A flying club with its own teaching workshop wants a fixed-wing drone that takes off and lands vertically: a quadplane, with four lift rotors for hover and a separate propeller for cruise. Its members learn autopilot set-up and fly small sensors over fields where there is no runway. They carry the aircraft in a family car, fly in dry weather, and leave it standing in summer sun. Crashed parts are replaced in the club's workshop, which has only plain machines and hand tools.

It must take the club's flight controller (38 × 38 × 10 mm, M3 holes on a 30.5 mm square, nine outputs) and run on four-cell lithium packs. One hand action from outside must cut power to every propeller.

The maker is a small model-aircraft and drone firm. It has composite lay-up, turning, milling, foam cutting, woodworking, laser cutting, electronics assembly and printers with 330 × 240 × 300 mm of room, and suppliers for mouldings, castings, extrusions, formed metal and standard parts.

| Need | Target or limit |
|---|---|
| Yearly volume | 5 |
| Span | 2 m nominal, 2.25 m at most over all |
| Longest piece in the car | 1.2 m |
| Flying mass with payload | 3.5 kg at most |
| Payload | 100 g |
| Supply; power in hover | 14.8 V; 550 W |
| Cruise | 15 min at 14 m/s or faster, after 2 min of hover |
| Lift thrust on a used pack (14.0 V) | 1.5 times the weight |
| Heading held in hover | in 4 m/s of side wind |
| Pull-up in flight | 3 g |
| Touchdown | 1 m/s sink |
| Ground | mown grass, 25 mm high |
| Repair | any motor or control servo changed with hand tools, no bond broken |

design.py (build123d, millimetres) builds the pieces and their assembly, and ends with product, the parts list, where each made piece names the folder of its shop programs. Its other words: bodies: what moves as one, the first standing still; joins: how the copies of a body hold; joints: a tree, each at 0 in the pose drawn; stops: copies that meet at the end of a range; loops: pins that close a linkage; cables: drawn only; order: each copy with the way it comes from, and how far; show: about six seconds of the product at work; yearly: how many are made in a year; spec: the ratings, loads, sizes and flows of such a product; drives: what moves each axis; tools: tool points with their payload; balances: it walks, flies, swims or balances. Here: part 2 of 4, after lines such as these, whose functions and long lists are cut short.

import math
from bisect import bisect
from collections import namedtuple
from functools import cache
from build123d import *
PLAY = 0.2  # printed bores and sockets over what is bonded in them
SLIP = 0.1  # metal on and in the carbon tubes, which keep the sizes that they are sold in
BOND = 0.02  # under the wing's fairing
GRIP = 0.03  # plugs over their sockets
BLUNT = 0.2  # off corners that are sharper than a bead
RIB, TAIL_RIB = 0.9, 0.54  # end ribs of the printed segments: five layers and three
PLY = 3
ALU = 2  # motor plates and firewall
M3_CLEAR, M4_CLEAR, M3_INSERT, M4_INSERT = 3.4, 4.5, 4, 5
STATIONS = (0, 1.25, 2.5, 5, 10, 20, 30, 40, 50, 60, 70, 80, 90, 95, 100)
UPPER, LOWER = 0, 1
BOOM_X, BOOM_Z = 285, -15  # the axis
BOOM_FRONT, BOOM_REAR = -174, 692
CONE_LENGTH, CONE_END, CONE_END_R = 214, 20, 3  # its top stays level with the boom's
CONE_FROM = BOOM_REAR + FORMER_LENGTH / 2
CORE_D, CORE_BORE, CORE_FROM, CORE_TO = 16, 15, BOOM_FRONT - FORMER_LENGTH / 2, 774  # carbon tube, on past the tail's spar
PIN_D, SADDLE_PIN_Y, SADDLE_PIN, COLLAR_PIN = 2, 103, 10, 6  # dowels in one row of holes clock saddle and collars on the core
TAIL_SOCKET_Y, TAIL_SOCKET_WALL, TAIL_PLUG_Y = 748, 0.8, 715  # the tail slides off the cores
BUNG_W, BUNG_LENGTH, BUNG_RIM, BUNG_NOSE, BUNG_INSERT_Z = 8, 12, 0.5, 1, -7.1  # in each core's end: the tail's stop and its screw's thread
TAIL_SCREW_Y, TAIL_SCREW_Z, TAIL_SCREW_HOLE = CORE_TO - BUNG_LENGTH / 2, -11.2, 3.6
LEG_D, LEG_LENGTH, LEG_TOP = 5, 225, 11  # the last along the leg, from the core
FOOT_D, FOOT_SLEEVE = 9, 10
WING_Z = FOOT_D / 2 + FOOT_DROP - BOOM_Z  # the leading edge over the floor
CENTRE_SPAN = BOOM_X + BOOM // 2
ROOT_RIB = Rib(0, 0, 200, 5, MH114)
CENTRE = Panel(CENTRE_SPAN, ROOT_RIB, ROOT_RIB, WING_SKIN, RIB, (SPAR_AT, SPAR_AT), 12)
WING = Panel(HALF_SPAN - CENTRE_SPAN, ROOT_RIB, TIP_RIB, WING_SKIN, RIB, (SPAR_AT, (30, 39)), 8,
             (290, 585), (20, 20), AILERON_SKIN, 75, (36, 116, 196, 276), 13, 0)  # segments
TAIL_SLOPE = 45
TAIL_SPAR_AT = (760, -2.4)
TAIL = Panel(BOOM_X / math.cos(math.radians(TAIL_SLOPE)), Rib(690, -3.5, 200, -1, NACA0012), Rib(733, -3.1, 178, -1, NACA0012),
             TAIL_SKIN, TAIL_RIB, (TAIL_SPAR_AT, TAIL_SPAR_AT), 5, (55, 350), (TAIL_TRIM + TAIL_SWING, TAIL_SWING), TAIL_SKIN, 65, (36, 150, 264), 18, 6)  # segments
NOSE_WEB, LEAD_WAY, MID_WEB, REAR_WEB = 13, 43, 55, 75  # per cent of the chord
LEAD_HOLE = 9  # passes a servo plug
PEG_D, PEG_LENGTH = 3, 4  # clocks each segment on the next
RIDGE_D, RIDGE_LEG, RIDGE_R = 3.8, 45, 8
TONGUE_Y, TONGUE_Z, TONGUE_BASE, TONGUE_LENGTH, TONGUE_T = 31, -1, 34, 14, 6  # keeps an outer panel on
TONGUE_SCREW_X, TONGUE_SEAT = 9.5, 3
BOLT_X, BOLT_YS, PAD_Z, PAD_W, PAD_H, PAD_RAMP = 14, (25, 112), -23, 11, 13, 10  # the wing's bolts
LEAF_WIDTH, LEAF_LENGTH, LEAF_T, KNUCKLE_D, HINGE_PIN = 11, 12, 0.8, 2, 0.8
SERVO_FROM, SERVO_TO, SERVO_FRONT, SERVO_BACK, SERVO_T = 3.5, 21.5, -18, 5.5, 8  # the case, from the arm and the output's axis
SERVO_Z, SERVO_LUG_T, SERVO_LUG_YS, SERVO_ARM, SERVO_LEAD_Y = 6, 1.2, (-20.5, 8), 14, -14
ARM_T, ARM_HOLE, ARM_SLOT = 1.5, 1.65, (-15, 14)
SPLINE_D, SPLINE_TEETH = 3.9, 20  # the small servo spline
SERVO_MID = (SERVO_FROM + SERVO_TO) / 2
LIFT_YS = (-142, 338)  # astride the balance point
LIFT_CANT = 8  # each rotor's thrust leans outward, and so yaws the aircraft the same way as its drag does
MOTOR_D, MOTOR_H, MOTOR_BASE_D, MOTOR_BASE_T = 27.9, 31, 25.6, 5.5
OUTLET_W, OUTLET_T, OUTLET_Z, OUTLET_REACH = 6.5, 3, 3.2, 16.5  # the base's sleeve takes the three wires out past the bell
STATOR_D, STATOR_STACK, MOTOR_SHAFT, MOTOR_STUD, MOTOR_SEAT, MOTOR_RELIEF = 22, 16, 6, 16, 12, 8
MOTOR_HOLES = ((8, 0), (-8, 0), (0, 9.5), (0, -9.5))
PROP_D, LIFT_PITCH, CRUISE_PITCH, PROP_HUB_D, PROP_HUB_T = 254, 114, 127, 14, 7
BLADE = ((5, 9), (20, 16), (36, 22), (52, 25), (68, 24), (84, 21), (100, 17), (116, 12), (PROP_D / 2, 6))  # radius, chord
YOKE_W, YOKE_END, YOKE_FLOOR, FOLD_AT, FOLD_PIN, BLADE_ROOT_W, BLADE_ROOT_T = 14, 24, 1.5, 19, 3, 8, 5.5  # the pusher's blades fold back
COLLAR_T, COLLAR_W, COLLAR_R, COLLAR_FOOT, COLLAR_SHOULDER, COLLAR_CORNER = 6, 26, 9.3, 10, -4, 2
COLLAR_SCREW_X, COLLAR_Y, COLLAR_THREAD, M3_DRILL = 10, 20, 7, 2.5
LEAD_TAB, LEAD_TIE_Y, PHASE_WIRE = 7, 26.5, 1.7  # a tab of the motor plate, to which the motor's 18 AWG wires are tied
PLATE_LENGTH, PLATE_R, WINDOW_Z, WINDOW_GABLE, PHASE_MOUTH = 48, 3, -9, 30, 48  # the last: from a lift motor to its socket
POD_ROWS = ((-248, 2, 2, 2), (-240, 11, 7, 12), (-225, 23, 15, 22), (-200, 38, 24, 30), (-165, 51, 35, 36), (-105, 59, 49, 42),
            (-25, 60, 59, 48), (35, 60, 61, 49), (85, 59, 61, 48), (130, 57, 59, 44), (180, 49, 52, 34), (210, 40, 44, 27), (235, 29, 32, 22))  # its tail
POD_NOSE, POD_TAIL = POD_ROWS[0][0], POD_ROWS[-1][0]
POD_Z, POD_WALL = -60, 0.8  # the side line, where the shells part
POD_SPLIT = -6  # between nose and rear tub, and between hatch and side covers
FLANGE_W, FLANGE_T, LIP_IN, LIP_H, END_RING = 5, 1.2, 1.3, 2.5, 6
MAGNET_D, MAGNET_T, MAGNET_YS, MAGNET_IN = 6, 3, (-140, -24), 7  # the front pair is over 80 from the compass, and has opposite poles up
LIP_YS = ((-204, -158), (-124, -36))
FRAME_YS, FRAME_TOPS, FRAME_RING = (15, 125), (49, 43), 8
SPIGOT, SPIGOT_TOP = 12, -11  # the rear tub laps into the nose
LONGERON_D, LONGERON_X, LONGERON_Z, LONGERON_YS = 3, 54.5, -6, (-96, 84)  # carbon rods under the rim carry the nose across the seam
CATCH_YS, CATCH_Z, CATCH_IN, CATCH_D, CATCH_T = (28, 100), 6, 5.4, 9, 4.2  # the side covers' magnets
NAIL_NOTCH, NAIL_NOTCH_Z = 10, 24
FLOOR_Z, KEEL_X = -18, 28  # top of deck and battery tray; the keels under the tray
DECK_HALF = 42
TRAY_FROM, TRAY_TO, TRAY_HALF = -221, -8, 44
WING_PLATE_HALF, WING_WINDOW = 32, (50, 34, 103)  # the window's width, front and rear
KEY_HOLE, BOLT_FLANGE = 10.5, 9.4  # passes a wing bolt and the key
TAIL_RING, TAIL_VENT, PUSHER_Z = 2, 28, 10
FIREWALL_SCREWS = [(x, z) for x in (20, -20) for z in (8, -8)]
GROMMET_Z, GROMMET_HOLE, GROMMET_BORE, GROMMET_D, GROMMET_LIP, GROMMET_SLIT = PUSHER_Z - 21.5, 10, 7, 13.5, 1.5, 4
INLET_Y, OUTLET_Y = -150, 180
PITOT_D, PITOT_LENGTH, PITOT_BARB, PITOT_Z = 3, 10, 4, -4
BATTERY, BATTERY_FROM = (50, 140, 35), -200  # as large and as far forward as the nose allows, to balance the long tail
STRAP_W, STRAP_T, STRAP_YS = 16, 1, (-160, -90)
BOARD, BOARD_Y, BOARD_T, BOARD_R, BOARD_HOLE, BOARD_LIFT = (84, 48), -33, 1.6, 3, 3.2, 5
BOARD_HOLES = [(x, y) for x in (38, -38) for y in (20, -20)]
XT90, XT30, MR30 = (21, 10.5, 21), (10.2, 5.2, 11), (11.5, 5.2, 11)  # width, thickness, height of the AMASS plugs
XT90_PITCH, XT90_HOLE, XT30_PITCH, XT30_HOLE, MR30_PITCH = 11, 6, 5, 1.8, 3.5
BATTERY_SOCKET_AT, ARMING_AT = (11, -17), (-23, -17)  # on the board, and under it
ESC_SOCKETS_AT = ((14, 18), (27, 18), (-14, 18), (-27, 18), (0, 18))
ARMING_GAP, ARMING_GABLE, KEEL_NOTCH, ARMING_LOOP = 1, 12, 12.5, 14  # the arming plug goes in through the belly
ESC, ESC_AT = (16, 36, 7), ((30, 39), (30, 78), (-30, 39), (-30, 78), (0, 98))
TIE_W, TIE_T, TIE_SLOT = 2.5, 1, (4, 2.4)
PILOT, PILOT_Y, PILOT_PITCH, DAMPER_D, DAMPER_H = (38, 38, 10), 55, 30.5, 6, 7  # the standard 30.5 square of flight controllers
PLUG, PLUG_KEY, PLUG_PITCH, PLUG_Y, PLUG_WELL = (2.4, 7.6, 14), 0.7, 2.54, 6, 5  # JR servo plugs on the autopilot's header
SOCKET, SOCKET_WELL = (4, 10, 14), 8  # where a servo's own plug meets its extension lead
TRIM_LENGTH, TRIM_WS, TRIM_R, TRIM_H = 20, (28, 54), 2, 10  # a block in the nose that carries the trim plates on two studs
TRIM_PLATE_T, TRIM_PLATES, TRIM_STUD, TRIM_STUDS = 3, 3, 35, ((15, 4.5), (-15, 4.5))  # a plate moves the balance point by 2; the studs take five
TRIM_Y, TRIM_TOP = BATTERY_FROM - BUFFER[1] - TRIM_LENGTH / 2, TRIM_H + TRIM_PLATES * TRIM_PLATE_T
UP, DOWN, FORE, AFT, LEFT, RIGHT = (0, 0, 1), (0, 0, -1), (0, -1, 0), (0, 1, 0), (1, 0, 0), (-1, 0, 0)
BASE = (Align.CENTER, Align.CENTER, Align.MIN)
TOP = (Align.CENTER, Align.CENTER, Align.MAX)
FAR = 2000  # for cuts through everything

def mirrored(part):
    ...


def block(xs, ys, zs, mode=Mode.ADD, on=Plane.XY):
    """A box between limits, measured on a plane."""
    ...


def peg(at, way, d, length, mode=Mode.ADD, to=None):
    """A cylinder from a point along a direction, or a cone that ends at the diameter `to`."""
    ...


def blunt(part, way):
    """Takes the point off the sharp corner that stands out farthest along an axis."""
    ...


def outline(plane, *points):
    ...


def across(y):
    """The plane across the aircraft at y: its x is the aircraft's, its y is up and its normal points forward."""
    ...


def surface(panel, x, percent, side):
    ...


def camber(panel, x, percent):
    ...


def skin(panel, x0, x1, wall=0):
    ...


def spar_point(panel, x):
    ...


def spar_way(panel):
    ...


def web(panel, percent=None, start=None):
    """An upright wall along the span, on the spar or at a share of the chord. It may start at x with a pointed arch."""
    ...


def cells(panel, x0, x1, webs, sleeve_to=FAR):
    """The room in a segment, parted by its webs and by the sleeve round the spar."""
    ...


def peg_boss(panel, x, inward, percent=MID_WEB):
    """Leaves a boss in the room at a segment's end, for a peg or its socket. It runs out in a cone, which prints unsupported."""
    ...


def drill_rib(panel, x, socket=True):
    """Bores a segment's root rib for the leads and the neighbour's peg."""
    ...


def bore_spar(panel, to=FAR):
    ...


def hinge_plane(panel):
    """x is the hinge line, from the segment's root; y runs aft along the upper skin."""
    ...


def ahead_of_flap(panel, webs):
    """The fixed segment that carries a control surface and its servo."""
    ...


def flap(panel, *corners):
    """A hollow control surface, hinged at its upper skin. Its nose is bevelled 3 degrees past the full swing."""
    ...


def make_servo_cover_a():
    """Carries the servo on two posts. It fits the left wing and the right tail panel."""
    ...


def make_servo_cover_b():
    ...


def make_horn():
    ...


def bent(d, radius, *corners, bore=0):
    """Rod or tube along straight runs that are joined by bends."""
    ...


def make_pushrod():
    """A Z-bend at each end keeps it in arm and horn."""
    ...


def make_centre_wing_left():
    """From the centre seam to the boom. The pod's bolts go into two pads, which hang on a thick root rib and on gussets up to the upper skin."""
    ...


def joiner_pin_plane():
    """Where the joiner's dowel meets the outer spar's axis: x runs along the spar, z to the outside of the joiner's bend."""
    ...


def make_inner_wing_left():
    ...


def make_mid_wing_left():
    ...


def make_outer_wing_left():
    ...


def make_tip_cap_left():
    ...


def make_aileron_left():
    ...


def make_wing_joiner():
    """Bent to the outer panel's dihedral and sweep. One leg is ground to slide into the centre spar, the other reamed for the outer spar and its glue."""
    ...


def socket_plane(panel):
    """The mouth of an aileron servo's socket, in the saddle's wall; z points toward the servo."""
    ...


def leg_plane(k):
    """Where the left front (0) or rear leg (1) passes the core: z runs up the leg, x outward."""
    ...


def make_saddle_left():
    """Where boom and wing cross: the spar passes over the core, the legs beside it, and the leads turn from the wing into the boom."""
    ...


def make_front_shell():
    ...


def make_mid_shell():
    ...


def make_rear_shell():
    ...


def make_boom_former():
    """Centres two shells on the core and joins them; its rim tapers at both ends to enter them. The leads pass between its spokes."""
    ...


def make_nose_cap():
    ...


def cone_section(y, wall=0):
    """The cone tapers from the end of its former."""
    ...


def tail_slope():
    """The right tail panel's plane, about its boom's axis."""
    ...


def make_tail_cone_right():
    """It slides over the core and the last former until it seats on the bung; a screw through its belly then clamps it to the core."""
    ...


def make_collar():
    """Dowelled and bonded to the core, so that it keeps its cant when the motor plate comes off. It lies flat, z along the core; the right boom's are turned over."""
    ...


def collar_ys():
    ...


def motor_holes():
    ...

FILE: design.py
def make_motor_plate():
    """Its tab has a head that keeps the wires' tie on."""
    with BuildPart() as plate:
        with BuildSketch():
            RectangleRounded(COLLAR_W, PLATE_LENGTH, PLATE_R)
            with Locations((0, LEAD_TIE_Y)):
                Rectangle(LEAD_TAB, 3 * TIE_W)
            with Locations((0, LEAD_TIE_Y + TIE_W + 0.5)):
                RectangleRounded(LEAD_TAB + 3, TIE_W, 1)
            add(motor_holes(), mode=Mode.SUBTRACT)
            with GridLocations(2 * COLLAR_SCREW_X, 2 * COLLAR_Y, 2, 2):
                Circle(M3_CLEAR / 2, mode=Mode.SUBTRACT)
            with GridLocations(1, 2 * COLLAR_Y - 5, 1, 2):
                SlotOverall(11, 6, mode=Mode.SUBTRACT)  # lightening
        extrude(amount=ALU)
    return plate.part


# ======== Tail. The right panel is drawn, with x up its slope.

@cache
def make_tail_root_right():
    """Coped to sit on the tail cone."""
    end = TAIL.flap[0]
    with BuildPart() as seat:
        loft([cone_section(y, -PLAY / 2) for y in (BOOM_REAR - 10, CONE_FROM, BOOM_REAR + CONE_LENGTH)], ruled=True)
    with BuildPart() as room:
        add(cells(TAIL, 1, end - TAIL_RIB, [web(TAIL, MID_WEB), web(TAIL, REAR_WEB)]))
        peg_boss(TAIL, end, -1)
    with BuildPart() as root:
        add(skin(TAIL, 2, end))
        add(room.part, mode=Mode.SUBTRACT)
        add(tail_slope().location.inverse() * seat.part, mode=Mode.SUBTRACT)
        bore_spar(TAIL)
        peg(camber(TAIL, end + 1, LEAD_WAY), RIGHT, LEAD_HOLE, RIB + 2, Mode.SUBTRACT)
        peg(camber(TAIL, end + 1, MID_WEB), RIGHT, PEG_D + PLAY, PEG_LENGTH + 1.4, Mode.SUBTRACT)
    return root.part


@cache
def make_tail_panel_right():
    return ahead_of_flap(TAIL, [])


def ridge_plane():
    """The aircraft's middle, as the right panel meets it."""
    return Plane((TAIL.span, 0, 0), z_dir=Vector(1, 0, 0).rotate(Axis.Y, TAIL_SLOPE))


def ridge_corner():
    """Where the two spars' axes meet."""
    return spar_point(TAIL, TAIL.span + TAIL_SPAR_AT[1] * math.tan(math.radians(TAIL_SLOPE)))


@cache
def make_tail_ridge_right():
    root, past = TAIL.flap[1], TAIL.span + 16
    with BuildPart() as room:
        add(cells(TAIL, root + TAIL_RIB, past, [web(TAIL, MID_WEB)]))
        peg_boss(TAIL, root, 1)
    with BuildPart() as ridge:
        add(skin(TAIL, root, past))
        block((-FAR, FAR), (-FAR, FAR), (0, 100), Mode.SUBTRACT, ridge_plane())
        blunt(ridge.part, AFT)
        add(room.part, mode=Mode.SUBTRACT)
        bore_spar(TAIL)
        drill_rib(TAIL, root)
        corner = ridge_corner()
        block((corner.X - RIDGE_R - 3, FAR), (corner.Y - 3.5, corner.Y + 3.5), (corner.Z - 6, corner.Z + 3.5), Mode.SUBTRACT)  # the joiner's bend
        peg(camber(TAIL, root - 1, REAR_WEB), (1, 0, 0), 6, RIB + 1.5, Mode.SUBTRACT)  # lightening
    return ridge.part


@cache
def make_ruddervator_right():
    return flap(TAIL, FORE)


def make_ridge_joiner():
    return bent(RIDGE_D, RIDGE_R, (-RIDGE_LEG, 0, 0), (0, 0, 0), Vector(RIDGE_LEG, 0, 0).rotate(Axis.Y, 2 * TAIL_SLOPE))


# ======== The other side

def make_centre_wing_right():
    return mirrored(make_centre_wing_left())


def make_saddle_right():
    return mirrored(make_saddle_left())


def make_inner_wing_right():
    return mirrored(make_inner_wing_left())


def make_mid_wing_right():
    return mirrored(make_mid_wing_left())


def make_outer_wing_right():
    return mirrored(make_outer_wing_left())


def make_tip_cap_right():
    return mirrored(make_tip_cap_left())


def make_aileron_right():
    return mirrored(make_aileron_left())


def make_tail_cone_left():
    return mirrored(make_tail_cone_right())


def make_tail_root_left():
    return mirrored(make_tail_root_right())


def make_tail_panel_left():
    return mirrored(make_tail_panel_right())


def make_tail_ridge_left():
    return mirrored(make_tail_ridge_right())


def make_ruddervator_left():
    return mirrored(make_ruddervator_right())


# ======== Pod, each piece about the side line under the leading edge

def pod_row(y, wall=0):
    """Half width, height and depth at y, on a smooth curve through the rows, or those of the inside behind a wall."""
    def slope(k, i):
        before, here, after = POD_ROWS[max(k - 1, 0)], POD_ROWS[k], POD_ROWS[min(k + 1, len(POD_ROWS) - 1)]
        if here in (before, after):
            return (after[i] - before[i]) / (after[0] - before[0])
        p, q = here[0] - before[0], after[0] - here[0]
        return ((here[i] - before[i]) / p * q + (after[i] - here[i]) / q * p) / (p + q)

    k = min(max(bisect([row[0] for row in POD_ROWS], y) - 1, 0), len(POD_ROWS) - 2)
    a, b = POD_ROWS[k:k + 2]
    step = b[0] - a[0]
    t, sizes = (y - a[0]) / step, []
    for i in (1, 2, 3):
        p, q, rise = slope(k, i) * step, slope(k + 1, i) * step, b[i] - a[i]
        size = a[i] + p * t + (3 * rise - 2 * p - q) * t ** 2 + (p + q - 2 * rise) * t ** 3
        lean = (p + 2 * (3 * rise - 2 * p - q) * t + 3 * (p + q - 2 * rise) * t ** 2) / step
        sizes.append(size - wall * math.hypot(1, lean))
    return sizes


@cache
def pod_body(side, wall=0):
    """The whole teardrop with the upper or the lower half's sections; only that half of it is used."""
    nose, sections = POD_NOSE + 5 * wall, []
    for k in range(25):
        y = nose + (POD_TAIL + wall - nose) * (k / 24) ** 1.5
        half, *heights = pod_row(y, wall)
        ring = [Vector(half * math.sin(a), y, (2 * side - 1) * heights[side] * math.cos(a)) for a in (math.tau * i / 20 for i in range(20))]
        sections.append(Face(Wire([Edge.make_spline(ring, periodic=True, parameters=list(range(21)))])))
    with BuildPart() as body:
        loft(sections)
    return body.part


def pod_plan(z, inset, front, rear):
    """The side line's outline, set in."""
    ys = [front + (rear - front) * k / 12 for k in range(13)]
    with BuildSketch(Plane.XY.offset(z)) as plan:
        with BuildLine():
            left, right = (Spline(*[(way * pod_row(y, inset)[0], y) for y in ys]) for way in (1, -1))
            Line(left @ 0, right @ 0)
            Line(left @ 1, right @ 1)
        make_face()
    return plan.sketch


def pod_half(side, front, rear, room):
    """A shell's outer body between two stations, less its room."""
    with BuildPart() as shell:
        add(pod_body(side))
        block((-99, 99), (front, rear), (0, 99 - 198 * side), Mode.INTERSECT)
        add(room, mode=Mode.SUBTRACT)
    return shell.part


def flange(front, rear):
    """Leaves a flange along a tub's rim."""
    with BuildPart() as rim:
        block((-99, 99), (-FAR, FAR), (-FLANGE_T, 99))
        extrude(pod_plan(-2 * FLANGE_T, FLANGE_W, front, rear), 99, dir=(0, 0, 1), mode=Mode.SUBTRACT)
    add(rim.part, mode=Mode.SUBTRACT)


def lip(front, rear):
    """Stands on the flange and locates the upper shell; its ends are ramps."""
    with BuildPart() as strip:
        extrude(pod_plan(-0.5, LIP_IN, front - 1, rear + 1), 2 * LIP_H, dir=(0, 0, 1))
        extrude(pod_plan(-0.5, LIP_IN + POD_WALL, front - 1, rear + 1), 2 * LIP_H, dir=(0, 0, 1), mode=Mode.SUBTRACT)
        extrude(outline(Plane.YZ, (front, -0.5), (rear, -0.5), (rear - 4, LIP_H), (front + 4, LIP_H)), 99, both=True, mode=Mode.INTERSECT)
    add(strip.part)


def pod_ellipse(y, wall, side=LOWER):
    half, *heights = pod_row(y, wall)
    with BuildSketch(across(y)) as section:
        Ellipse(half, heights[side])
    return section.sketch


def end_ring(way):
    """Leaves a ring at the hatch's rear edge (-1) or a side cover's front edge (1), on which they stand in the printer."""
    with BuildPart() as ring:
        block((-99, 99), (POD_SPLIT + way * (RIB + PLAY), -way * FAR), (-99, 99))
        extrude(pod_ellipse(POD_SPLIT, END_RING, UPPER), 5, both=True, mode=Mode.SUBTRACT)
    add(ring.part, mode=Mode.SUBTRACT)


def longeron_sleeves(front, rear):
    """Leaves a sleeve on each of a tub's walls. Its rear end runs out into the wall."""
    d, reach = LONGERON_D + PLAY + 2 * POD_WALL, 10
    for way in (1, -1):
        inner, outer = way * (LONGERON_X - d), way * (LONGERON_X - d + reach)
        with BuildPart() as sleeve:
            peg((way * LONGERON_X, front, LONGERON_Z), AFT, d, rear - front)
            block((way * LONGERON_X, outer + way), (front, rear), (LONGERON_Z - POD_WALL, LONGERON_Z + POD_WALL))
            extrude(outline(Plane.XY, (inner, rear - reach), (inner, rear + 1), (outer + way, rear + 1)), 20, both=True, mode=Mode.SUBTRACT)
        add(sleeve.part, mode=Mode.SUBTRACT)


def longeron_bores():
    front, rear = LONGERON_YS
    for way in (1, -1):
        peg((way * LONGERON_X, front - 1, LONGERON_Z), AFT, LONGERON_D + PLAY, rear - front + 1, Mode.SUBTRACT)


def keels(gap=0):
    """The battery tray lies on two keels, which stand square on the belly."""
    for way in (1, -1):
        top, foot, t = Vector(way * (KEEL_X - gap), FLOOR_Z - PLY), Vector(way * (KEEL_X + 20 - gap), FLOOR_Z - PLY - 35), Vector(way * (1 + 2 * gap), 0)
        extrude(outline(Plane.XZ, top, top + t, foot + t, foot), FAR, both=True, mode=Mode.SUBTRACT)


def catch_places():
    """Where the left side cover's magnets meet the tub's."""
    return [(pod_row(y)[0] - CATCH_IN, y) for y in CATCH_YS]


def magnet_places():
    return [(way * pod_row(y, MAGNET_IN)[0], y) for y in MAGNET_YS for way in (1, -1)]


def magnet_bosses(up):
    for x, y in magnet_places():
        inner, outer = x - math.copysign(MAGNET_D / 2 + 1.2, x), x + math.copysign(20, x)
        reach = abs(outer - inner) + 2
        plan = outline(Plane.XY.offset(-up), (inner, y - 2), (inner, y + 2), (outer, y + reach), (outer, y - reach))
        extrude(plan, MAGNET_T + 2, dir=(0, 0, up), mode=Mode.SUBTRACT)


def magnet_seats(up):
    for x, y in magnet_places():
        peg((x, y, 0), (0, 0, up), MAGNET_D + PLAY, MAGNET_T, Mode.SUBTRACT)


def vent(y, way):
    """A pointed slot in the belly."""
    slot = outline(Plane.XY.offset(FLOOR_Z - 2 * PLY), (-9, y + 12 * way), (9, y + 12 * way), (9, y), (2, y - 16 * way), (-2, y - 16 * way), (-9, y))
    extrude(slot, 50, dir=(0, 0, -1), mode=Mode.SUBTRACT)


def solid_nose(z):
    """The room ends in a funnel, which prints unsupported."""
    with BuildPart() as nose:
        block((-99, 99), (-FAR, POD_NOSE + 50), (-99, 99))
        peg((0, POD_NOSE + 7, z), (0, 1, 0), 1, 50, Mode.SUBTRACT, to=110)
    add(nose.part, mode=Mode.SUBTRACT)


def arming_way():
    """The arming plug's way up through the belly and past the right keel. A gable and a ramp print unsupported."""
    x, y, top = ARMING_AT[0], BOARD_Y + ARMING_AT[1], FLOOR_Z - PLY
    w, t = (size / 2 + ARMING_GAP for size in XT90[:2])
    hole = outline(Plane.XY.offset(top), (x - w, y + t), (x + w, y + t), (x + w, y - t), (x + 2, y - t - ARMING_GABLE), (x - 2, y - t - ARMING_GABLE), (x - w, y - t))
    extrude(hole, 50, dir=DOWN, mode=Mode.SUBTRACT)
    notch = outline(Plane.YZ.offset(x), (y + t, top + 1), (y + t, top - KEEL_NOTCH), (y - t, top - KEEL_NOTCH), (y - t - 1.4 * KEEL_NOTCH, top + 1))
    extrude(notch, w + 2, dir=RIGHT, mode=Mode.SUBTRACT)


def make_nose_tub():
    with BuildPart() as room:
        add(pod_body(LOWER, POD_WALL))
        flange(POD_NOSE + 8, POD_SPLIT + 1)
        longeron_sleeves(LONGERON_YS[0] - 2, POD_SPLIT + 12)
        magnet_bosses(-1)
        keels()
        solid_nose(PITOT_Z)
    with BuildPart() as tub:
        add(pod_half(LOWER, POD_NOSE - 1, POD_SPLIT, room.part))
        for ends in LIP_YS:
            lip(*ends)
        magnet_seats(-1)
        longeron_bores()
        vent(INLET_Y, 1)
        arming_way()
        peg((0, POD_NOSE - 1, PITOT_Z), (0, 1, 0), PITOT_D + PLAY, 2 * PITOT_LENGTH, Mode.SUBTRACT)
    return tub.part


def make_hatch():
    with BuildPart() as room:
        add(pod_body(UPPER, POD_WALL))
        end_ring(-1)
        solid_nose(-1)
        magnet_bosses(1)
    with BuildPart() as hatch:
        add(pod_half(UPPER, POD_NOSE - 1, POD_SPLIT - PLAY, room.part))
        magnet_seats(1)
    return hatch.part


def tail_wall():
    """Leaves the pod's end wall, with bosses for the firewall's inserts."""
    block((-99, 99), (POD_TAIL - TAIL_RING, FAR), (-99, 99), Mode.SUBTRACT)
    for x, z in FIREWALL_SCREWS:
        peg((x, POD_TAIL, z), (0, -1, 0), 2 * M3_INSERT, 7, Mode.SUBTRACT)


def tail_holes():
    with BuildSketch(across(POD_TAIL + 1)) as opening:  # for the motor's air and screws, and the grommet
        with Locations((0, PUSHER_Z)):
            Circle(TAIL_VENT / 2)
        SlotCenterToCenter(-2 * GROMMET_Z, GROMMET_D + 1, rotation=90)
    extrude(opening.sketch, TAIL_RING + 2, mode=Mode.SUBTRACT)
    for x, z in FIREWALL_SCREWS:
        peg((x, POD_TAIL, z), (0, -1, 0), M3_INSERT, 6, Mode.SUBTRACT)


def bolt_places():
    return [(x, y) for y in BOLT_YS for x in (BOLT_X, -BOLT_X)]


def spigot():
    """Laps into the nose tub, with slots for its keels; its tip is drawn in to enter."""
    fit = POD_WALL + PLAY / 2
    steps = ((POD_SPLIT, 0), (POD_SPLIT - SPIGOT + 2, 0), (POD_SPLIT - SPIGOT, 0.5))
    with BuildPart() as lap:
        loft([pod_ellipse(y, fit + lead) for y, lead in steps], ruled=True)
        loft([pod_ellipse(y, fit + POD_WALL + lead) for y, lead in steps], ruled=True, mode=Mode.SUBTRACT)
        block((-99, 99), (-FAR, FAR), (SPIGOT_TOP, 99), Mode.SUBTRACT)
        keels(2 * PLAY)
    add(lap.part)


def spigot_root():
    """Leaves the rear tub's wall thicker behind its spigot."""
    thick = 2 * POD_WALL + PLAY
    with BuildPart() as root:
        block((-99, 99), (POD_SPLIT - 2, POD_SPLIT + 6), (-99, SPIGOT_TOP + 1))
        loft([pod_ellipse(POD_SPLIT + y, wall) for y, wall in ((-2, thick), (3, thick), (6, POD_WALL / 2))], ruled=True, mode=Mode.SUBTRACT)
    add(root.part, mode=Mode.SUBTRACT)


def make_rear_tub():
    half, top = CATCH_D / 2, CATCH_Z + CATCH_D / 2
    catches = [(way, x, y) for way in (1, -1) for x, y in catch_places()]
    with BuildPart() as room:
        add(pod_body(LOWER, POD_WALL))
        flange(POD_SPLIT - 1, POD_TAIL)
        tail_wall()
        spigot_root()
        longeron_sleeves(POD_SPLIT - 1, FRAME_YS[0] - PLAY)
        longeron_sleeves(FRAME_YS[0] + PLY + PLAY, LONGERON_YS[1] + 10)
        for way, x, y in catches:  # a shelf under each magnet's lug
            inner, outer, rear = way * (x - CATCH_T), way * (x + CATCH_IN), y + half + top
            extrude(outline(Plane.XY.offset(1), (inner, y - half), (inner, rear), (outer, rear + CATCH_T + CATCH_IN), (outer, y - half)), 3.4, dir=DOWN, mode=Mode.SUBTRACT)
    with BuildPart() as tub:
        add(pod_half(LOWER, POD_SPLIT, POD_TAIL + 1, room.part))
        spigot()
        longeron_bores()
        for way, x, y in catches:
            lug = outline(Plane.YZ.offset(way * x), (y - half, 0), (y - half, top), (y + half, top), (y + half + top, 0))
            extrude(lug, CATCH_T, dir=(-way, 0, 0))
            peg((way * x, y, CATCH_Z), (-way, 0, 0), MAGNET_D + PLAY, MAGNET_T, Mode.SUBTRACT)
        lip(CATCH_YS[0] + CATCH_D + 3, CATCH_YS[1] - CATCH_D - 3)
        lip(FRAME_YS[1] + 2 * PLY, POD_TAIL - 12)
        for y in FRAME_YS:  # notches in the flange take the frames
            half = pod_row(y + PLY, POD_WALL + 0.05)[0]
            block((-half, half), (y - PLAY / 2, y + PLY + PLAY / 2), (-FLANGE_T - 0.2, 1), Mode.SUBTRACT)
        tail_holes()
        vent(OUTLET_Y, 1)
        for x, y in bolt_places():
            peg((x, y, FLOOR_Z), (0, 0, -1), KEY_HOLE, 50, Mode.SUBTRACT)
    return tub.part


def over_wing(side, gap):
    """All that lies above the wing's upper or lower skin, over its chord."""
    points = [surface(CENTRE, 0, percent, side) + Vector(0, 0, gap - POD_Z) for percent in STATIONS]
    points = [Vector(p.Y - (PLAY / 2 if k == 0 else 0), p.Z) for k, p in enumerate(points)]
    with BuildSketch(Plane.YZ) as sketch:
        with BuildLine():
            add(Edge.make_spline(points, parameters=[math.sqrt(percent) for percent in STATIONS]))
            rear = points[-1].X + (PLAY if side == LOWER else 0)
            Polyline(points[-1], *[(rear, points[-1].Y)] * (side == LOWER), (rear, 99), (points[0].X, 99), points[0])
        make_face()
    return sketch.sketch


def xt_outline(size, gap=0):
    """An XT plug's keyed section: two corners are cut off."""
    w, t = size[0] / 2 + gap, size[1] / 2 + gap
    cut = 0.6 * t
    return outline(Plane.XY, (-w, -t), (w - cut, -t), (w, cut - t), (w, t - cut), (w - cut, t), (-w, t))


def make_pod_top():
    """The pod's back from the rear frame on. The wing lies in its opening."""
    with BuildPart() as room:
        add(pod_body(UPPER, POD_WALL))
        tail_wall()
    with BuildPart() as top:
        add(pod_half(UPPER, FRAME_YS[1], POD_TAIL + 1, room.part))
        extrude(over_wing(LOWER, -PLAY), 99, both=True, mode=Mode.SUBTRACT)
        tail_holes()
    return top.part


@cache
def make_side_cover_left():
    """It pulls off sideways under the wing, and lays the speed controllers, the autopilot and the wing's plugs and bolts bare."""
    with BuildPart() as room:
        add(pod_body(UPPER, POD_WALL))
        end_ring(1)
        for x, y in catch_places():
            peg((x, y, CATCH_Z), LEFT, CATCH_D, CATCH_IN, Mode.SUBTRACT, to=CATCH_D + 2 * CATCH_IN)
    with BuildPart() as opening:
        with Locations((2 * BLUNT, 0, 0)):  # takes the feather off the edge under the wing
            add(pod_body(UPPER, POD_WALL))
        extrude(over_wing(LOWER, -2 * PLAY), 99, both=True, mode=Mode.INTERSECT)
    with BuildPart() as cover:
        add(pod_half(UPPER, POD_SPLIT, FRAME_YS[1] - PLAY, room.part))
        block((-99, PLAY / 2), (-FAR, FAR), (-99, 99), Mode.SUBTRACT)
        extrude([face for face in opening.faces() if face.normal_at().Z < -0.5], 2, dir=DOWN, mode=Mode.SUBTRACT)
        extrude(over_wing(LOWER, -2 * PLAY), 99, both=True, mode=Mode.SUBTRACT)
        for x, y in catch_places():
            peg((x, y, CATCH_Z), LEFT, MAGNET_D + PLAY, MAGNET_T, Mode.SUBTRACT)
        peg((0, FRAME_YS[1], NAIL_NOTCH_Z), LEFT, NAIL_NOTCH, 99, Mode.SUBTRACT)
    return cover.part


def make_side_cover_right():
    return mirrored(make_side_cover_left())


def make_wing_fairing():
    """The pod's back, where it rises through the wing's upper skin."""
    with BuildPart() as footprint:
        with Locations((0, 0, -POD_WALL)):  # it ends where it gets thinner than the pod's wall
            add(pod_body(UPPER))
        block((-99, 99), (ROOT_RIB.chord / 2, ROOT_RIB.chord - 1), (0, 99), Mode.INTERSECT)
        extrude(over_wing(UPPER, BOND), 99, both=True, mode=Mode.INTERSECT)
    with BuildPart() as fairing:
        extrude([face for face in footprint.part.faces() if face.normal_at().Z < -0.5], 20, dir=UP)
        add(pod_body(UPPER), mode=Mode.INTERSECT)
    return fairing.part


def pod_ring(half, height, depth):
    """A section of the pod in twelve arcs."""
    points = [(half * math.cos(a), math.sin(a) * (height if math.sin(a) > 0 else depth)) for a in (math.tau * k / 24 for k in range(25))]
    with BuildSketch() as section:
        with BuildLine():
            for k in range(0, 24, 2):
                ThreePointArc(*points[k:k + 3])
        make_face()
    return section.sketch


def frame(y, top):
    """The deck lies on its sill, and the wing plate pulls up against its top bar."""
    sizes = [min(pair) for pair in zip(pod_row(y, POD_WALL + 0.1), pod_row(y + PLY, POD_WALL + 0.1))]
    bar, sill = PAD_Z - POD_Z, FLOOR_Z - PLY
    with BuildSketch() as window:
        add(pod_ring(*(size - FRAME_RING for size in sizes)))
        with Locations((0, (bar + sill) / 2)):
            Rectangle(200, bar - sill, mode=Mode.INTERSECT)
        with Locations((0, bar - PLY)):
            Rectangle(2 * WING_PLATE_HALF + PLAY, 2 * PLY)
        with Locations((0, sill + PLY)):
            Rectangle(2 * DECK_HALF + PLAY, 2 * PLY)
    with BuildSketch() as ring:
        add(pod_ring(*sizes))
        with Locations((0, top + 50)):
            Rectangle(200, 100, mode=Mode.SUBTRACT)
        add(window.sketch, mode=Mode.SUBTRACT)
        with Locations((0, sill - 12)):
            SlotOverall(46, 11, mode=Mode.SUBTRACT)  # cooling air
    return ring.sketch


def make_front_frame():
    """The longerons pass through a pad on each side."""
    with BuildPart() as piece:
        with BuildSketch():
            add(frame(FRAME_YS[0], FRAME_TOPS[0]))
            pad = Polygon((55, -12), (55, 2), (50, 2), (48, 0), (48, -12), align=None)
            mirror(pad, about=Plane.YZ)
            with Locations((LONGERON_X, LONGERON_Z), (-LONGERON_X, LONGERON_Z)):
                Circle((LONGERON_D + PLAY) / 2, mode=Mode.SUBTRACT)
        extrude(amount=PLY)
    return piece.part


def make_rear_frame():
    with BuildPart() as piece:
        extrude(frame(FRAME_YS[1], FRAME_TOPS[1]), PLY, dir=UP)
    return piece.part

def make_wing_plate():
    front, rear = FRAME_YS[0] - PLY, FRAME_YS[1] + 2 * PLY
    width, window_front, window_rear = WING_WINDOW
    with BuildPart() as plate:
        with BuildSketch():
            with Locations((0, (front + rear) / 2)):
                RectangleRounded(2 * WING_PLATE_HALF, rear - front, 2)
            with Locations((0, (window_front + window_rear) / 2)):
                RectangleRounded(width, window_rear - window_front, 6, mode=Mode.SUBTRACT)
            with Locations(*bolt_places()):
                Circle(M4_CLEAR / 2, mode=Mode.SUBTRACT)
        extrude(amount=PLY)
    return plate.part


def damper_places():
    return [(x * PILOT_PITCH / 2, PILOT_Y + y * PILOT_PITCH / 2) for x in (1, -1) for y in (1, -1)]


def make_deck():
    """The outer controllers' ties pass round its edge, so that they can be renewed through the pod's sides."""
    front, rear = FRAME_YS[0] - PLY, FRAME_YS[1] + 2 * PLY
    with BuildPart() as deck:
        with BuildSketch():
            with Locations((0, (front + rear) / 2)):
                RectangleRounded(2 * DECK_HALF, rear - front, 3)
            with Locations(*bolt_places()):
                Circle(KEY_HOLE / 2, mode=Mode.SUBTRACT)
            with Locations(*damper_places()):
                Circle(M3_CLEAR / 2, mode=Mode.SUBTRACT)
            with Locations((0, PILOT_Y)):
                SlotOverall(44, 18, rotation=90, mode=Mode.SUBTRACT)  # cooling air
            with Locations(*[(x + way * (ESC[0] + TIE_T) / 2, y) for x, y in ESC_AT for way in (1, -1)]):
                Rectangle(*TIE_SLOT[::-1], mode=Mode.SUBTRACT)
            with Locations(*[(math.copysign(DECK_HALF, x), y) for x, y in ESC_AT if x]):
                Rectangle(2 * PLY, TIE_SLOT[0], mode=Mode.SUBTRACT)
        extrude(amount=PLY)
    return deck.part


def tray_half(y):
    """Clears the belly by half a millimetre."""
    half, _, depth = pod_row(y, POD_WALL + 0.5)
    return min(half * math.sqrt(max(1 - ((FLOOR_Z - PLY) / depth) ** 2, 0.1)), TRAY_HALF)


def make_battery_tray():
    nose = [(tray_half(y), y) for y in (TRAY_FROM + 4, -206, -190, -170, -145)]
    with BuildPart() as tray:
        with BuildSketch():
            with BuildLine():
                for way in (1, -1):
                    side = [(way * x, y) for x, y in nose]
                    ThreePointArc(*side[:3])
                    ThreePointArc(*side[2:])
                    Polyline(side[-1], (way * TRAY_HALF, -120), (way * TRAY_HALF, TRAY_TO), (0, TRAY_TO))
                    Polyline(side[0], (way * 4, TRAY_FROM), (0, TRAY_FROM))
            make_face()
            with Locations(*[(way * (BATTERY[0] + STRAP_T) / 2, y) for y in STRAP_YS for way in (1, -1)]):
                SlotOverall(STRAP_W + 5, 3, rotation=90, mode=Mode.SUBTRACT)
            with Locations(*[(x, BOARD_Y + y) for x, y in BOARD_HOLES]):
                Circle(M3_CLEAR / 2, mode=Mode.SUBTRACT)
            with Locations(*[(x, TRIM_Y + y) for x, y in TRIM_STUDS]):
                Circle(M3_CLEAR / 2, mode=Mode.SUBTRACT)
            with Locations((ARMING_AT[0], BOARD_Y + ARMING_AT[1])):
                Rectangle(XT90[0] + ARMING_GAP, XT90[1] + ARMING_GAP, mode=Mode.SUBTRACT)
            with Locations((0, sum(STRAP_YS) / 2), (0, BOARD_Y - 4)):
                RectangleRounded(32, 42, 8, mode=Mode.SUBTRACT)  # cooling air
        extrude(amount=PLY)
    return tray.part


def trim_outline(hole):
    front, rear = (w / 2 for w in TRIM_WS)
    with BuildSketch() as sketch:
        Polygon((-front, -TRIM_LENGTH / 2), (front, -TRIM_LENGTH / 2), (rear, TRIM_LENGTH / 2), (-rear, TRIM_LENGTH / 2), align=None)
        fillet(sketch.vertices(), TRIM_R)
        with Locations(*TRIM_STUDS):
            Circle(hole / 2, mode=Mode.SUBTRACT)
    return sketch.sketch


def make_trim_weight():
    """It is the battery's front stop. Two screws hold it to the tray, are locked in its threads with stud-grade threadlocker, and stand out as studs."""
    with BuildPart() as weight:
        extrude(trim_outline(3), TRIM_H, dir=UP)  # M3
    return weight.part


def make_trim_plate():
    """Plates are added or taken off through the hatch until the aircraft balances. The top one carries the satellite receiver."""
    with BuildPart() as plate:
        extrude(trim_outline(M3_CLEAR), TRIM_PLATE_T, dir=UP)
    return plate.part


def make_firewall():
    with BuildPart() as firewall:
        with BuildSketch():
            add(pod_ring(*POD_ROWS[-1][1:]))
            with Locations((0, PUSHER_Z)):
                add(motor_holes(), mode=Mode.SUBTRACT)
                with PolarLocations(11, 4, 45):
                    Circle(3, mode=Mode.SUBTRACT)  # air from the pod cools the motor
            with Locations(*FIREWALL_SCREWS):
                Circle(M3_CLEAR / 2, mode=Mode.SUBTRACT)
            with Locations((0, GROMMET_Z)):
                Circle(GROMMET_HOLE / 2, mode=Mode.SUBTRACT)
                Rectangle(GROMMET_SLIT, 30, align=(Align.CENTER, Align.MAX), mode=Mode.SUBTRACT)  # the motor comes off with its lead and plug
        extrude(amount=ALU)
    return firewall.part


def make_power_board():
    with BuildPart() as board:
        with BuildSketch():
            RectangleRounded(*BOARD, BOARD_R)
            with Locations(*BOARD_HOLES):
                Circle(BOARD_HOLE / 2, mode=Mode.SUBTRACT)
            for places, pitch, hole in (([BATTERY_SOCKET_AT, ARMING_AT], XT90_PITCH, XT90_HOLE), (ESC_SOCKETS_AT, XT30_PITCH, XT30_HOLE)):
                with Locations(*places), GridLocations(pitch, 1, 2, 1):
                    Circle(hole / 2, mode=Mode.SUBTRACT)
        extrude(amount=BOARD_T)
    return board.part


# ======== Bought parts

def tube(d, bore, length, align=BASE):
    with BuildPart() as piece:
        Cylinder(d / 2, length, align=align)
        if bore:
            Cylinder(bore / 2, length, align=align, mode=Mode.SUBTRACT)
    return piece.part


def screw(d, length, head_d, head_h, key=0, domed=True, pointed=False):
    """With a hexagon socket for that key, or a cross recess."""
    with BuildPart() as piece:
        Cylinder(head_d / 2, head_h, align=BASE)
        fillet(piece.edges().sort_by(Axis.Z)[-1], head_h * (0.8 if domed else 0.1))
        Cylinder(d / 2, length, align=TOP)
        chamfer(piece.edges().sort_by(Axis.Z)[0], d * (0.4 if pointed else 0.12))
        with BuildSketch(Plane.XY.offset(head_h)):
            if key:
                RegularPolygon(key / 2, 6, major_radius=False)
            else:
                Rectangle(d, d / 4)
                Rectangle(d / 4, d)
        extrude(amount=-0.6 * head_h, mode=Mode.SUBTRACT)
    return piece.part


def button_screw(length):
    return screw(3, length, 5.7, 1.65, 2)


def make_wing_bolt():
    """ISO 7380-2: its flange leaves no washer to drop."""
    with BuildPart() as bolt:
        with Locations((0, 0, 0.8)):
            add(screw(4, 10.8, 7.2, 1.6, 2.5))
        Cylinder(BOLT_FLANGE / 2, 0.8, align=BASE)
    return bolt.part


def make_boom_core():
    """Its holes lie in one line, along its underside."""
    with BuildPart() as core:
        peg((0, CORE_FROM, 0), AFT, CORE_D, CORE_TO - CORE_FROM)
        chamfer(core.edges().filter_by(GeomType.CIRCLE), 0.2)
        peg((0, CORE_FROM, 0), AFT, CORE_BORE, CORE_TO - CORE_FROM, Mode.SUBTRACT)
        for y in (*collar_ys(), SADDLE_PIN_Y):
            peg((0, y, 0), DOWN, PIN_D + SLIP / 2, CORE_D, Mode.SUBTRACT)
        peg((0, TAIL_SCREW_Y, 0), DOWN, M3_CLEAR, CORE_D, Mode.SUBTRACT)
    return core.part


def make_foot():
    """Its origin is the leg's end."""
    with BuildPart() as foot:
        Cylinder(FOOT_D / 2, FOOT_SLEEVE, align=BASE)
        Sphere(FOOT_D / 2, arc_size2=0, align=TOP)
        Cylinder(LEG_D / 2 + 0.02, FOOT_SLEEVE, align=BASE, mode=Mode.SUBTRACT)
    return foot.part


def nut(d, flats, height, collar=0):
    with BuildPart() as piece:
        with BuildSketch():
            RegularPolygon(flats / 2, 6, major_radius=False)
        extrude(amount=height)
        if collar:
            peg((0, 0, height), (0, 0, 1), 0.94 * flats, collar, to=0.8 * flats)
        Cylinder(d / 2, height + collar, align=BASE, mode=Mode.SUBTRACT)
    return piece.part


def standoff(height, sides=0):
    """M3, with a stud below and a thread above: an aluminium hexagon, or a round rubber damper."""
    with BuildPart() as piece:
        with BuildSketch():
            RegularPolygon(2.75, sides, major_radius=False) if sides else Circle(DAMPER_D / 2)
        extrude(amount=height)
        Cylinder(1.5, 6, align=TOP)
        peg((0, 0, height), (0, 0, -1), 3, 4.2, Mode.SUBTRACT)
    return piece.part


def make_motor_base():
    """With the tube that holds the stator and the shaft's two ball bearings, and the wires' sleeve."""
    with BuildPart() as base:
        with BuildSketch():
            Circle(MOTOR_BASE_D / 2)
            with PolarLocations(MOTOR_BASE_D / 2, 4, 45):
                Circle(4.4, mode=Mode.SUBTRACT)
            with Locations(*MOTOR_HOLES):
                Circle(1.5, mode=Mode.SUBTRACT)
        extrude(amount=MOTOR_BASE_T)
        block((-OUTLET_W / 2, OUTLET_W / 2), (-OUTLET_REACH, 1.3 - MOTOR_BASE_D / 2), (OUTLET_Z - OUTLET_T / 2, OUTLET_Z + OUTLET_T / 2))
        Cylinder(4.4, MOTOR_H - 3, align=BASE)
        Cylinder(2.05, MOTOR_H, align=BASE, mode=Mode.SUBTRACT)
    return base.part


def make_motor_stator():
    with BuildPart() as stator:
        with Locations((0, 0, (MOTOR_BASE_T + MOTOR_H - 2.6) / 2)):
            Cylinder(STATOR_D / 2, STATOR_STACK)
            Cylinder(STATOR_D / 2 - 1, STATOR_STACK + 5)  # the coils stand out
            Cylinder(4.4, MOTOR_H, mode=Mode.SUBTRACT)
            with PolarLocations(0.42 * STATOR_D, 12):
                Box(0.3 * STATOR_D, 0.9, MOTOR_H, mode=Mode.SUBTRACT)
    return stator.part


def make_motor_bell():
    with BuildPart() as bell:
        with BuildSketch(Plane.XY.offset(MOTOR_BASE_T + 0.5)):
            Circle(MOTOR_D / 2)
            Circle(STATOR_D / 2 + 0.25, mode=Mode.SUBTRACT)  # the steel ring with its magnets
        extrude(amount=MOTOR_H - MOTOR_BASE_T - 3)
        with BuildSketch(Plane.XY.offset(MOTOR_H - 2.5)):
            Circle(MOTOR_D / 2)
            with PolarLocations(8.8, 6, 30):
                RectangleRounded(4.4, 4.8, 0.9, mode=Mode.SUBTRACT)  # air windows
        extrude(amount=1.5)
        chamfer(bell.edges().group_by(Axis.Z)[-1].sort_by(SortBy.LENGTH)[-1], 0.6)
        peg((0, 0, MOTOR_H), (0, 0, -1), MOTOR_SEAT, 2.9)
        peg((0, 0, MOTOR_H), (0, 0, -1), 4, MOTOR_H - 0.5)
        peg((0, 0, MOTOR_H), (0, 0, 1), MOTOR_SHAFT, MOTOR_STUD)
    return bell.part


def blade_along_y(pitch, hand, stations):
    """It pushes toward +z, and turns anticlockwise (1) or clockwise (-1) seen from there."""
    with BuildPart() as blade:
        for radius, chord in stations:
            angle = min(math.degrees(math.atan2(pitch, math.tau * radius)), 30)
            t = 0.8 + 14 / radius + chord / 25
            with BuildSketch(Plane(across(radius).location * Pos(0, -PROP_HUB_T / 2) * Rot(0, 0, -hand * angle))):
                with BuildLine():
                    SagittaArc((-chord / 2, 0), (chord / 2, 0), 0.7 * t)
                    SagittaArc((chord / 2, 0), (-chord / 2, 0), 0.3 * t)
                make_face()
        loft()
    return blade.part


def propeller(hand):
    with BuildPart() as piece:
        Cylinder(PROP_HUB_D / 2, PROP_HUB_T, align=TOP)
        with PolarLocations(0, 2):
            add(blade_along_y(LIFT_PITCH, hand, BLADE))
        Cylinder(MOTOR_SHAFT / 2 + 0.02, PROP_HUB_T, align=TOP, mode=Mode.SUBTRACT)
    return piece.part


FOLD_Z = -YOKE_FLOOR - BLADE_ROOT_T / 2


def make_pusher_yoke():
    """An open blade's root lies on the floor of its fork, a folded one against the fork's end."""
    half = BLADE_ROOT_W / 2 + 0.1
    with BuildPart() as yoke:
        Box(YOKE_W, 2 * YOKE_END, PROP_HUB_T, align=TOP)
        fillet(yoke.edges().filter_by(Axis.Z), 2)
        for way in (1, -1):
            block((-half, half), (way * (FOLD_AT - BLADE_ROOT_T / 2), way * YOKE_END), (-PROP_HUB_T, -YOKE_FLOOR), Mode.SUBTRACT)
            peg((-YOKE_W / 2, way * FOLD_AT, FOLD_Z), LEFT, FOLD_PIN, YOKE_W)
        Cylinder(MOTOR_SHAFT / 2 + 0.02, PROP_HUB_T, align=TOP, mode=Mode.SUBTRACT)
    return yoke.part


def make_pusher_blade():
    half, shank = BLADE_ROOT_W / 2, YOKE_END + 3
    with BuildPart() as blade:
        block((-half, half), (FOLD_AT, shank), (-PROP_HUB_T, -YOKE_FLOOR))
        peg((-half, FOLD_AT, FOLD_Z), LEFT, BLADE_ROOT_T - 0.1, BLADE_ROOT_W)
        add(blade_along_y(CRUISE_PITCH, 1, [(YOKE_END + 1, BLADE_ROOT_W - 1), (BLADE[2][0], 16), *BLADE[3:]]))
        peg((-half, FOLD_AT, FOLD_Z), LEFT, FOLD_PIN + 0.06, BLADE_ROOT_W, Mode.SUBTRACT)
    return blade.part


def make_servo_case():
    with BuildPart() as case:
        block((SERVO_FROM, SERVO_TO), (SERVO_FRONT, SERVO_BACK), (-SERVO_T / 2, SERVO_T / 2))
        fillet(case.edges().filter_by(Axis.X), 0.8)
        block((SERVO_MID - 3, SERVO_MID + 3), (SERVO_LUG_YS[0] - 2.3, SERVO_LUG_YS[1] + 2.3), (-SERVO_LUG_T / 2, SERVO_LUG_T / 2))
        for y in SERVO_LUG_YS:
            peg((SERVO_MID, y, -1), (0, 0, 1), 2.3, 2, Mode.SUBTRACT)
        peg((SERVO_FROM, 0, 0), (1, 0, 0), 4, 4, Mode.SUBTRACT)
    return case.part


def spline_teeth(play=0):
    with BuildSketch(Plane.YZ.offset(0.25)) as teeth:
        Polygon(*[Vector((SPLINE_D + play) / 2 - 0.25 * (k % 2), 0).rotate(Axis.Z, 180 * k / SPLINE_TEETH) for k in range(2 * SPLINE_TEETH)], align=None)
    return teeth.sketch


def make_servo_output():
    with BuildPart() as output:
        extrude(spline_teeth(), SERVO_FROM - 0.25, dir=LEFT)
        peg((SERVO_FROM, 0, 0), LEFT, SPLINE_D, 3.95)
        peg((0.25, 0, 0), (1, 0, 0), 2, 4, Mode.SUBTRACT)
    return output.part


def make_servo_arm():
    with BuildPart() as arm:
        with BuildSketch(Plane.YZ):
            Polygon((-2.1, -SERVO_ARM), (2.1, -SERVO_ARM), (2.8, 0), (-2.8, 0), align=None)
            with Locations((0, -SERVO_ARM)):
                Circle(2.1)
                Circle(ARM_HOLE / 2, mode=Mode.SUBTRACT)
        extrude(amount=ARM_T / 2, both=True)
        peg((-ARM_T / 2, 0, 0), (1, 0, 0), 6, SERVO_FROM + 0.4)
        extrude(spline_teeth(0.02), SERVO_FROM, dir=LEFT, mode=Mode.SUBTRACT)
        peg((-1, 0, 0), (1, 0, 0), 2.2, 2, Mode.SUBTRACT)
    return arm.part


def hinge_leaf(way, knuckles):
    with BuildPart() as leaf:
        block((-LEAF_WIDTH / 2, LEAF_WIDTH / 2), (way * (KNUCKLE_D / 2 + PLAY), way * LEAF_LENGTH), (-LEAF_T / 2, LEAF_T / 2))
        for x0, x1 in knuckles:
            peg((x0, 0, 0), (1, 0, 0), KNUCKLE_D, x1 - x0)
            block((x0, x1), (0, way * KNUCKLE_D), (-LEAF_T / 2, LEAF_T / 2))
        peg((-LEAF_WIDTH / 2, 0, 0), (1, 0, 0), *((HINGE_PIN, LEAF_WIDTH) if way < 0 else (HINGE_PIN + 0.06, LEAF_WIDTH, Mode.SUBTRACT)))
    return leaf.part


def case(size, radius=1.5, aerial=0):
    """A unit in its case or shrink sleeve, with a whip aerial forward if it has one."""
    with BuildPart() as unit:
        Box(*size, align=BASE)
        fillet(unit.edges().filter_by(Axis.Y), radius)
        if aerial:
            peg((0, -size[1] / 2, size[2] / 2), (0, -1, 0), 2, aerial)
    return unit.part


def make_speed_controller():
    """With the socket for the motor's plug standing at its rear."""
    with BuildPart() as esc:
        add(case(ESC))
        with Locations(Pos(0, ESC[1] / 2 - 7, ESC[2]) * Rot(0, 0, 90)):
            add(xt_socket(MR30))
    return esc.part


def make_autopilot():
    with BuildPart() as pilot:
        Box(*PILOT, align=BASE)
        fillet(pilot.edges().filter_by(Axis.Z), 3)
        with Locations((0, 0, 2)):
            with GridLocations(PILOT_PITCH + 2, PILOT_PITCH + 2, 2, 2):
                Box(9, 9, PILOT[2], align=BASE, mode=Mode.SUBTRACT)
        with GridLocations(PILOT_PITCH, PILOT_PITCH, 2, 2):
            Cylinder(1.6, 2, align=BASE, mode=Mode.SUBTRACT)
        extrude([Pos(x, PLUG_Y, PILOT[2]) * plug_outline(-GRIP / 2).face() for x in plug_xs()], PLUG_WELL, dir=DOWN, mode=Mode.SUBTRACT)
    return pilot.part


def plug_xs():
    """Outward on each side: the servos' supply, front rotor, rear rotor, ruddervator, aileron. The pusher's is in the middle."""
    return [way * k * PLUG_PITCH for way in (1, -1) for k in range(1, 6)] + [0]


def plug_outline(gap=0):
    """A servo plug's keyed section: two edges are bevelled."""
    t, w = PLUG[0] / 2 + gap, PLUG[1] / 2 + gap
    return outline(Plane.XY, (-t, -w), (t - PLUG_KEY, -w), (t, PLUG_KEY - w), (t, w - PLUG_KEY), (t - PLUG_KEY, w), (-t, w))


def make_servo_plug():
    with BuildPart() as plug:
        extrude(plug_outline(), PLUG[2], dir=UP)
    return plug.part


def make_servo_socket():
    """Its origin is its mouth."""
    with BuildPart() as socket:
        Box(*SOCKET, align=TOP)
        extrude(plug_outline(-GRIP / 2), SOCKET_WELL, dir=DOWN, mode=Mode.SUBTRACT)
    return socket.part


def make_grommet():
    with BuildPart() as grommet:
        with Locations((0, 0, ALU / 2)):
            Cylinder(GROMMET_D / 2, ALU + 2 * GROMMET_LIP)
            fillet(grommet.edges().filter_by(GeomType.CIRCLE), 0.7)
            Cylinder(GROMMET_D, ALU, mode=Mode.SUBTRACT)
            Cylinder(GROMMET_HOLE / 2, ALU)
            Cylinder(GROMMET_BORE / 2, ALU + 2 * GROMMET_LIP, mode=Mode.SUBTRACT)
    return grommet.part


def make_pitot():
    with BuildPart() as pitot:
        Cylinder(PITOT_D / 2, PITOT_LENGTH, align=BASE)
        Cylinder(1, PITOT_LENGTH + PITOT_BARB, align=BASE)  # for the hose
        Cylinder(0.6, PITOT_LENGTH + PITOT_BARB, align=BASE, mode=Mode.SUBTRACT)
    return pitot.part


def xt_socket(size):
    with BuildPart() as socket:
        extrude(xt_outline(size), size[2], dir=(0, 0, 1))
        extrude(Pos(0, 0, size[2]) * xt_outline(size, -0.7), size[2] / 2, dir=(0, 0, -1), mode=Mode.SUBTRACT)
    return socket.part


def xt_plug(size, loop=False):
    """Its origin is the socket's mouth. The arming plug's two pins are bridged in its handle, a loop for one finger."""
    with BuildPart() as plug:
        extrude(xt_outline(size), size[2] / 2, dir=(0, 0, 1))
        extrude(xt_outline(size, GRIP / 2 - 0.7), size[2] / 2 - 0.5, dir=(0, 0, -1))
        if loop:
            with BuildSketch(Plane.XZ):
                with Locations((0, (size[2] + ARMING_LOOP) / 2 + 0.5)):
                    Circle(ARMING_LOOP / 2 + 3)
                    Circle(ARMING_LOOP / 2, mode=Mode.SUBTRACT)
            extrude(amount=1.7, both=True)
    return plug.part


def band(size, width, t, radius, sheet=PLY):
    """A strap or tie round a unit and the sheet under it."""
    with BuildPart() as piece:
        with BuildSketch(Plane.XZ):
            with Locations((0, (size[2] - sheet) / 2)):
                RectangleRounded(size[0] + 2 * t, size[2] + sheet + 2 * t, radius + t)
                RectangleRounded(size[0], size[2] + sheet, radius, mode=Mode.SUBTRACT)
        extrude(amount=width / 2, both=True)
    return piece.part


def core_band(width, thickness):
    """Round a boom's core and the socket under it."""
    r, corner = CORE_D / 2, Vector(width / 2, -CORE_D / 2 - thickness)
    tangent = corner.normalized().rotate(Axis.Z, math.degrees(math.acos(r / corner.length))) * r
    with BuildPart() as tie:
        with BuildSketch(Plane.XZ):
            with BuildLine():
                Polyline(tangent, corner, (-corner.X, corner.Y), (-tangent.X, tangent.Y))
                ThreePointArc((-tangent.X, tangent.Y), (0, r), tangent)
            inside = make_face()
            offset(amount=TIE_T)
            add(inside, mode=Mode.SUBTRACT)
        extrude(amount=TIE_W / 2, both=True)
    return tie.part


# ======== Places

def opposite(place):
    """Where the mirrored piece stands, on the aircraft's other side."""
    plane = Plane(place)
    flip = lambda v: Vector(-v.X, v.Y, v.Z)
    return Plane(flip(plane.origin), x_dir=-flip(plane.x_dir), z_dir=flip(plane.z_dir)).location


def both(place):
    return [place, opposite(place)]


def toward(at, way):
    return Plane(at, z_dir=way).location


DATUM = Pos(0, 0, WING_Z)
POD = DATUM * Pos(0, 0, POD_Z)
FLOOR = POD * Pos(0, 0, FLOOR_Z)
PCB = FLOOR * Pos(0, BOARD_Y, BOARD_LIFT)
AUTOPILOT = FLOOR * Pos(0, PILOT_Y, DAMPER_H)
FIREWALL = POD * across(POD_TAIL + ALU).location
BOOMS = both(DATUM * Pos(BOOM_X, 0, BOOM_Z))  # pairs are left, then right
OUTERS = both(DATUM * Pos(CENTRE_SPAN, 0, 0))
TAILS = both(BOOMS[1] * tail_slope().location)[::-1]
FLIP = Rot(180, 0, 0)

Surface = namedtuple("Surface", "name panel drawn mirrored fixed moving")
SURFACES = [Surface("left aileron", WING, OUTERS[0], False, "Mid wing left-1", "Aileron left-1"),
            Surface("right aileron", WING, OUTERS[0], True, "Mid wing right-1", "Aileron right-1"),
            Surface("left ruddervator", TAIL, TAILS[1], True, "Tail panel left-1", "Ruddervator left-1"),
            Surface("right ruddervator", TAIL, TAILS[1], False, "Tail panel right-1", "Ruddervator right-1")]


def on(s, plane, at=(0, 0, 0), turn=(0, 0, 0)):
    """A place on one of a control surface's planes; on the mirrored side the piece is turned so as to be its own image."""
    place = s.drawn * plane(s.panel).location * Pos(*at)
    return opposite(place) * Rot(*turn) if s.mirrored else place


def along_hinge(s):
    """Away from the segment's root."""
    return Plane(on(s, hinge_plane)).x_dir * (-1 if s.mirrored else 1)


LEAD_SIDES = [(boom, y, way) for boom in BOOMS for y, way in zip(LIFT_YS, (1, -1))]  # a lift motor's lead points toward the wing
CANTED = both(BOOMS[0] * Rot(0, LIFT_CANT, 0))
LIFT_PLATES = [boom * Pos(0, y, -COLLAR_FOOT - ALU) * Rot(0, 0, turn) for boom in CANTED for y, turn in zip(LIFT_YS, (0, 180))]
COLLARS = [boom * Pos(0, y) * Rot(0, 0, turn) * across(COLLAR_T / 2).location for boom, turn in zip(CANTED, (0, 180)) for y in collar_ys()]
ROTORS = ["front left rotor", "rear left rotor", "front right rotor", "rear right rotor", "pusher"]
MOTORS = [plate * FLIP for plate in LIFT_PLATES] + [FIREWALL * Pos(0, PUSHER_Z) * Rot(0, 180, 0)]
PROPS = [motor * Pos(0, 0, MOTOR_H) * FLIP * Rot(0, 0, turn) for motor, turn in zip(MOTORS, (0, 0, 0, 0, 90))]
PROP_NAMES = ["Propeller CW-1", "Propeller CCW-1", "Propeller CCW-2", "Propeller CW-2", "Pusher yoke-1"]
BLADES = [PROPS[4] * Rot(0, 0, turn) for turn in (0, 180)]
PHASE_MOUTHS = [boom * Plane((0, y + way * PHASE_MOUTH, -(CORE_D + MR30[1]) / 2), x_dir=LEFT, z_dir=(0, -way, 0)).location for boom, y, way in LEAD_SIDES]
TAIL_PLUGS = both(BOOMS[0] * Pos(0, TAIL_PLUG_Y) * Rot(0, -135, 0))  # in the boom's upper outer corner
SERVO_MOUTHS = [on(s, socket_plane) for s in SURFACES[:2]] + [place * Plane((0, 0, -(CORE_D + SOCKET[0]) / 2), x_dir=UP, z_dir=AFT).location for place in TAIL_PLUGS]
LEGS = [both(BOOMS[0] * leg_plane(k).location)[side] for side in (0, 1) for k in (0, 1)]
TAIL_INSERTS = [boom * Pos(0, TAIL_SCREW_Y, BUNG_INSERT_Z) * FLIP for boom in BOOMS]
CATCHES = [POD * toward((way * x, y, CATCH_Z), (way, 0, 0)) for way in (1, -1) for x, y in catch_places()]
TRIM = FLOOR * Pos(0, TRIM_Y)
ESCS = [FLOOR * Pos(x, y) for x, y in ESC_AT]
ESC_MOUTHS = [esc * Pos(0, ESC[1] / 2 - 7, ESC[2] + MR30[2]) * Rot(0, 0, 90) for esc in ESCS]
ESC_SOCKETS = [PCB * Pos(x, y, BOARD_T) for x, y in ESC_SOCKETS_AT]
HEADER = [AUTOPILOT * Pos(x, PLUG_Y, PILOT[2] - PLUG_WELL) for x in plug_xs()]
BATTERY_SOCKET = PCB * Pos(*BATTERY_SOCKET_AT, BOARD_T)
ARMING = PCB * Pos(*ARMING_AT) * FLIP
PACK = FLOOR * Pos(0, BATTERY_FROM + BATTERY[1] / 2)
TONGUE_INSERTS = [outer * Pos(way * TONGUE_SCREW_X, TONGUE_Y, TONGUE_Z - TONGUE_T / 2) * FLIP for outer, way in zip(OUTERS, (1, -1))]
BOLTS = [DATUM * Pos(x, y, PAD_Z) * FLIP for x, y in bolt_places()]
POSTS = [FLOOR * Pos(x, BOARD_Y + y) for x, y in BOARD_HOLES] + [FLOOR * Pos(x, y) for x, y in damper_places()]
JOINER = OUTERS[0] * Plane(spar_point(WING, 0), x_dir=(1, 0, 0), z_dir=Vector(1, 0, 0).cross(spar_way(WING))).location
JOINER_PINS = both(OUTERS[0] * joiner_pin_plane().offset(WING.spar_d / 2).location)

if __name__ == "__main__":
    nose_cap, front_shell, mid_shell, rear_shell, former = make_nose_cap(), make_front_shell(), make_mid_shell(), make_rear_shell(), make_boom_former()
    collar, motor_plate, horn, pushrod, wing_joiner = make_collar(), make_motor_plate(), make_horn(), make_pushrod(), make_wing_joiner()
    cover_a, cover_b, servo_case, servo_output, servo_arm = make_servo_cover_a(), make_servo_cover_b(), make_servo_case(), make_servo_output(), make_servo_arm()
    fixed_leaf, moving_leaf = hinge_leaf(-1, ((-5.5, -2), (2, 5.5))), hinge_leaf(1, ((-1.9, 1.9),))
    motor_base, motor_stator, motor_bell, esc = make_motor_base(), make_motor_stator(), make_motor_bell(), make_speed_controller()
    prop_cw, prop_ccw, prop_nut, m3_nut = propeller(-1), propeller(1), nut(6, 10, 5.2, 1.8), nut(3, 5.5, 2.4)
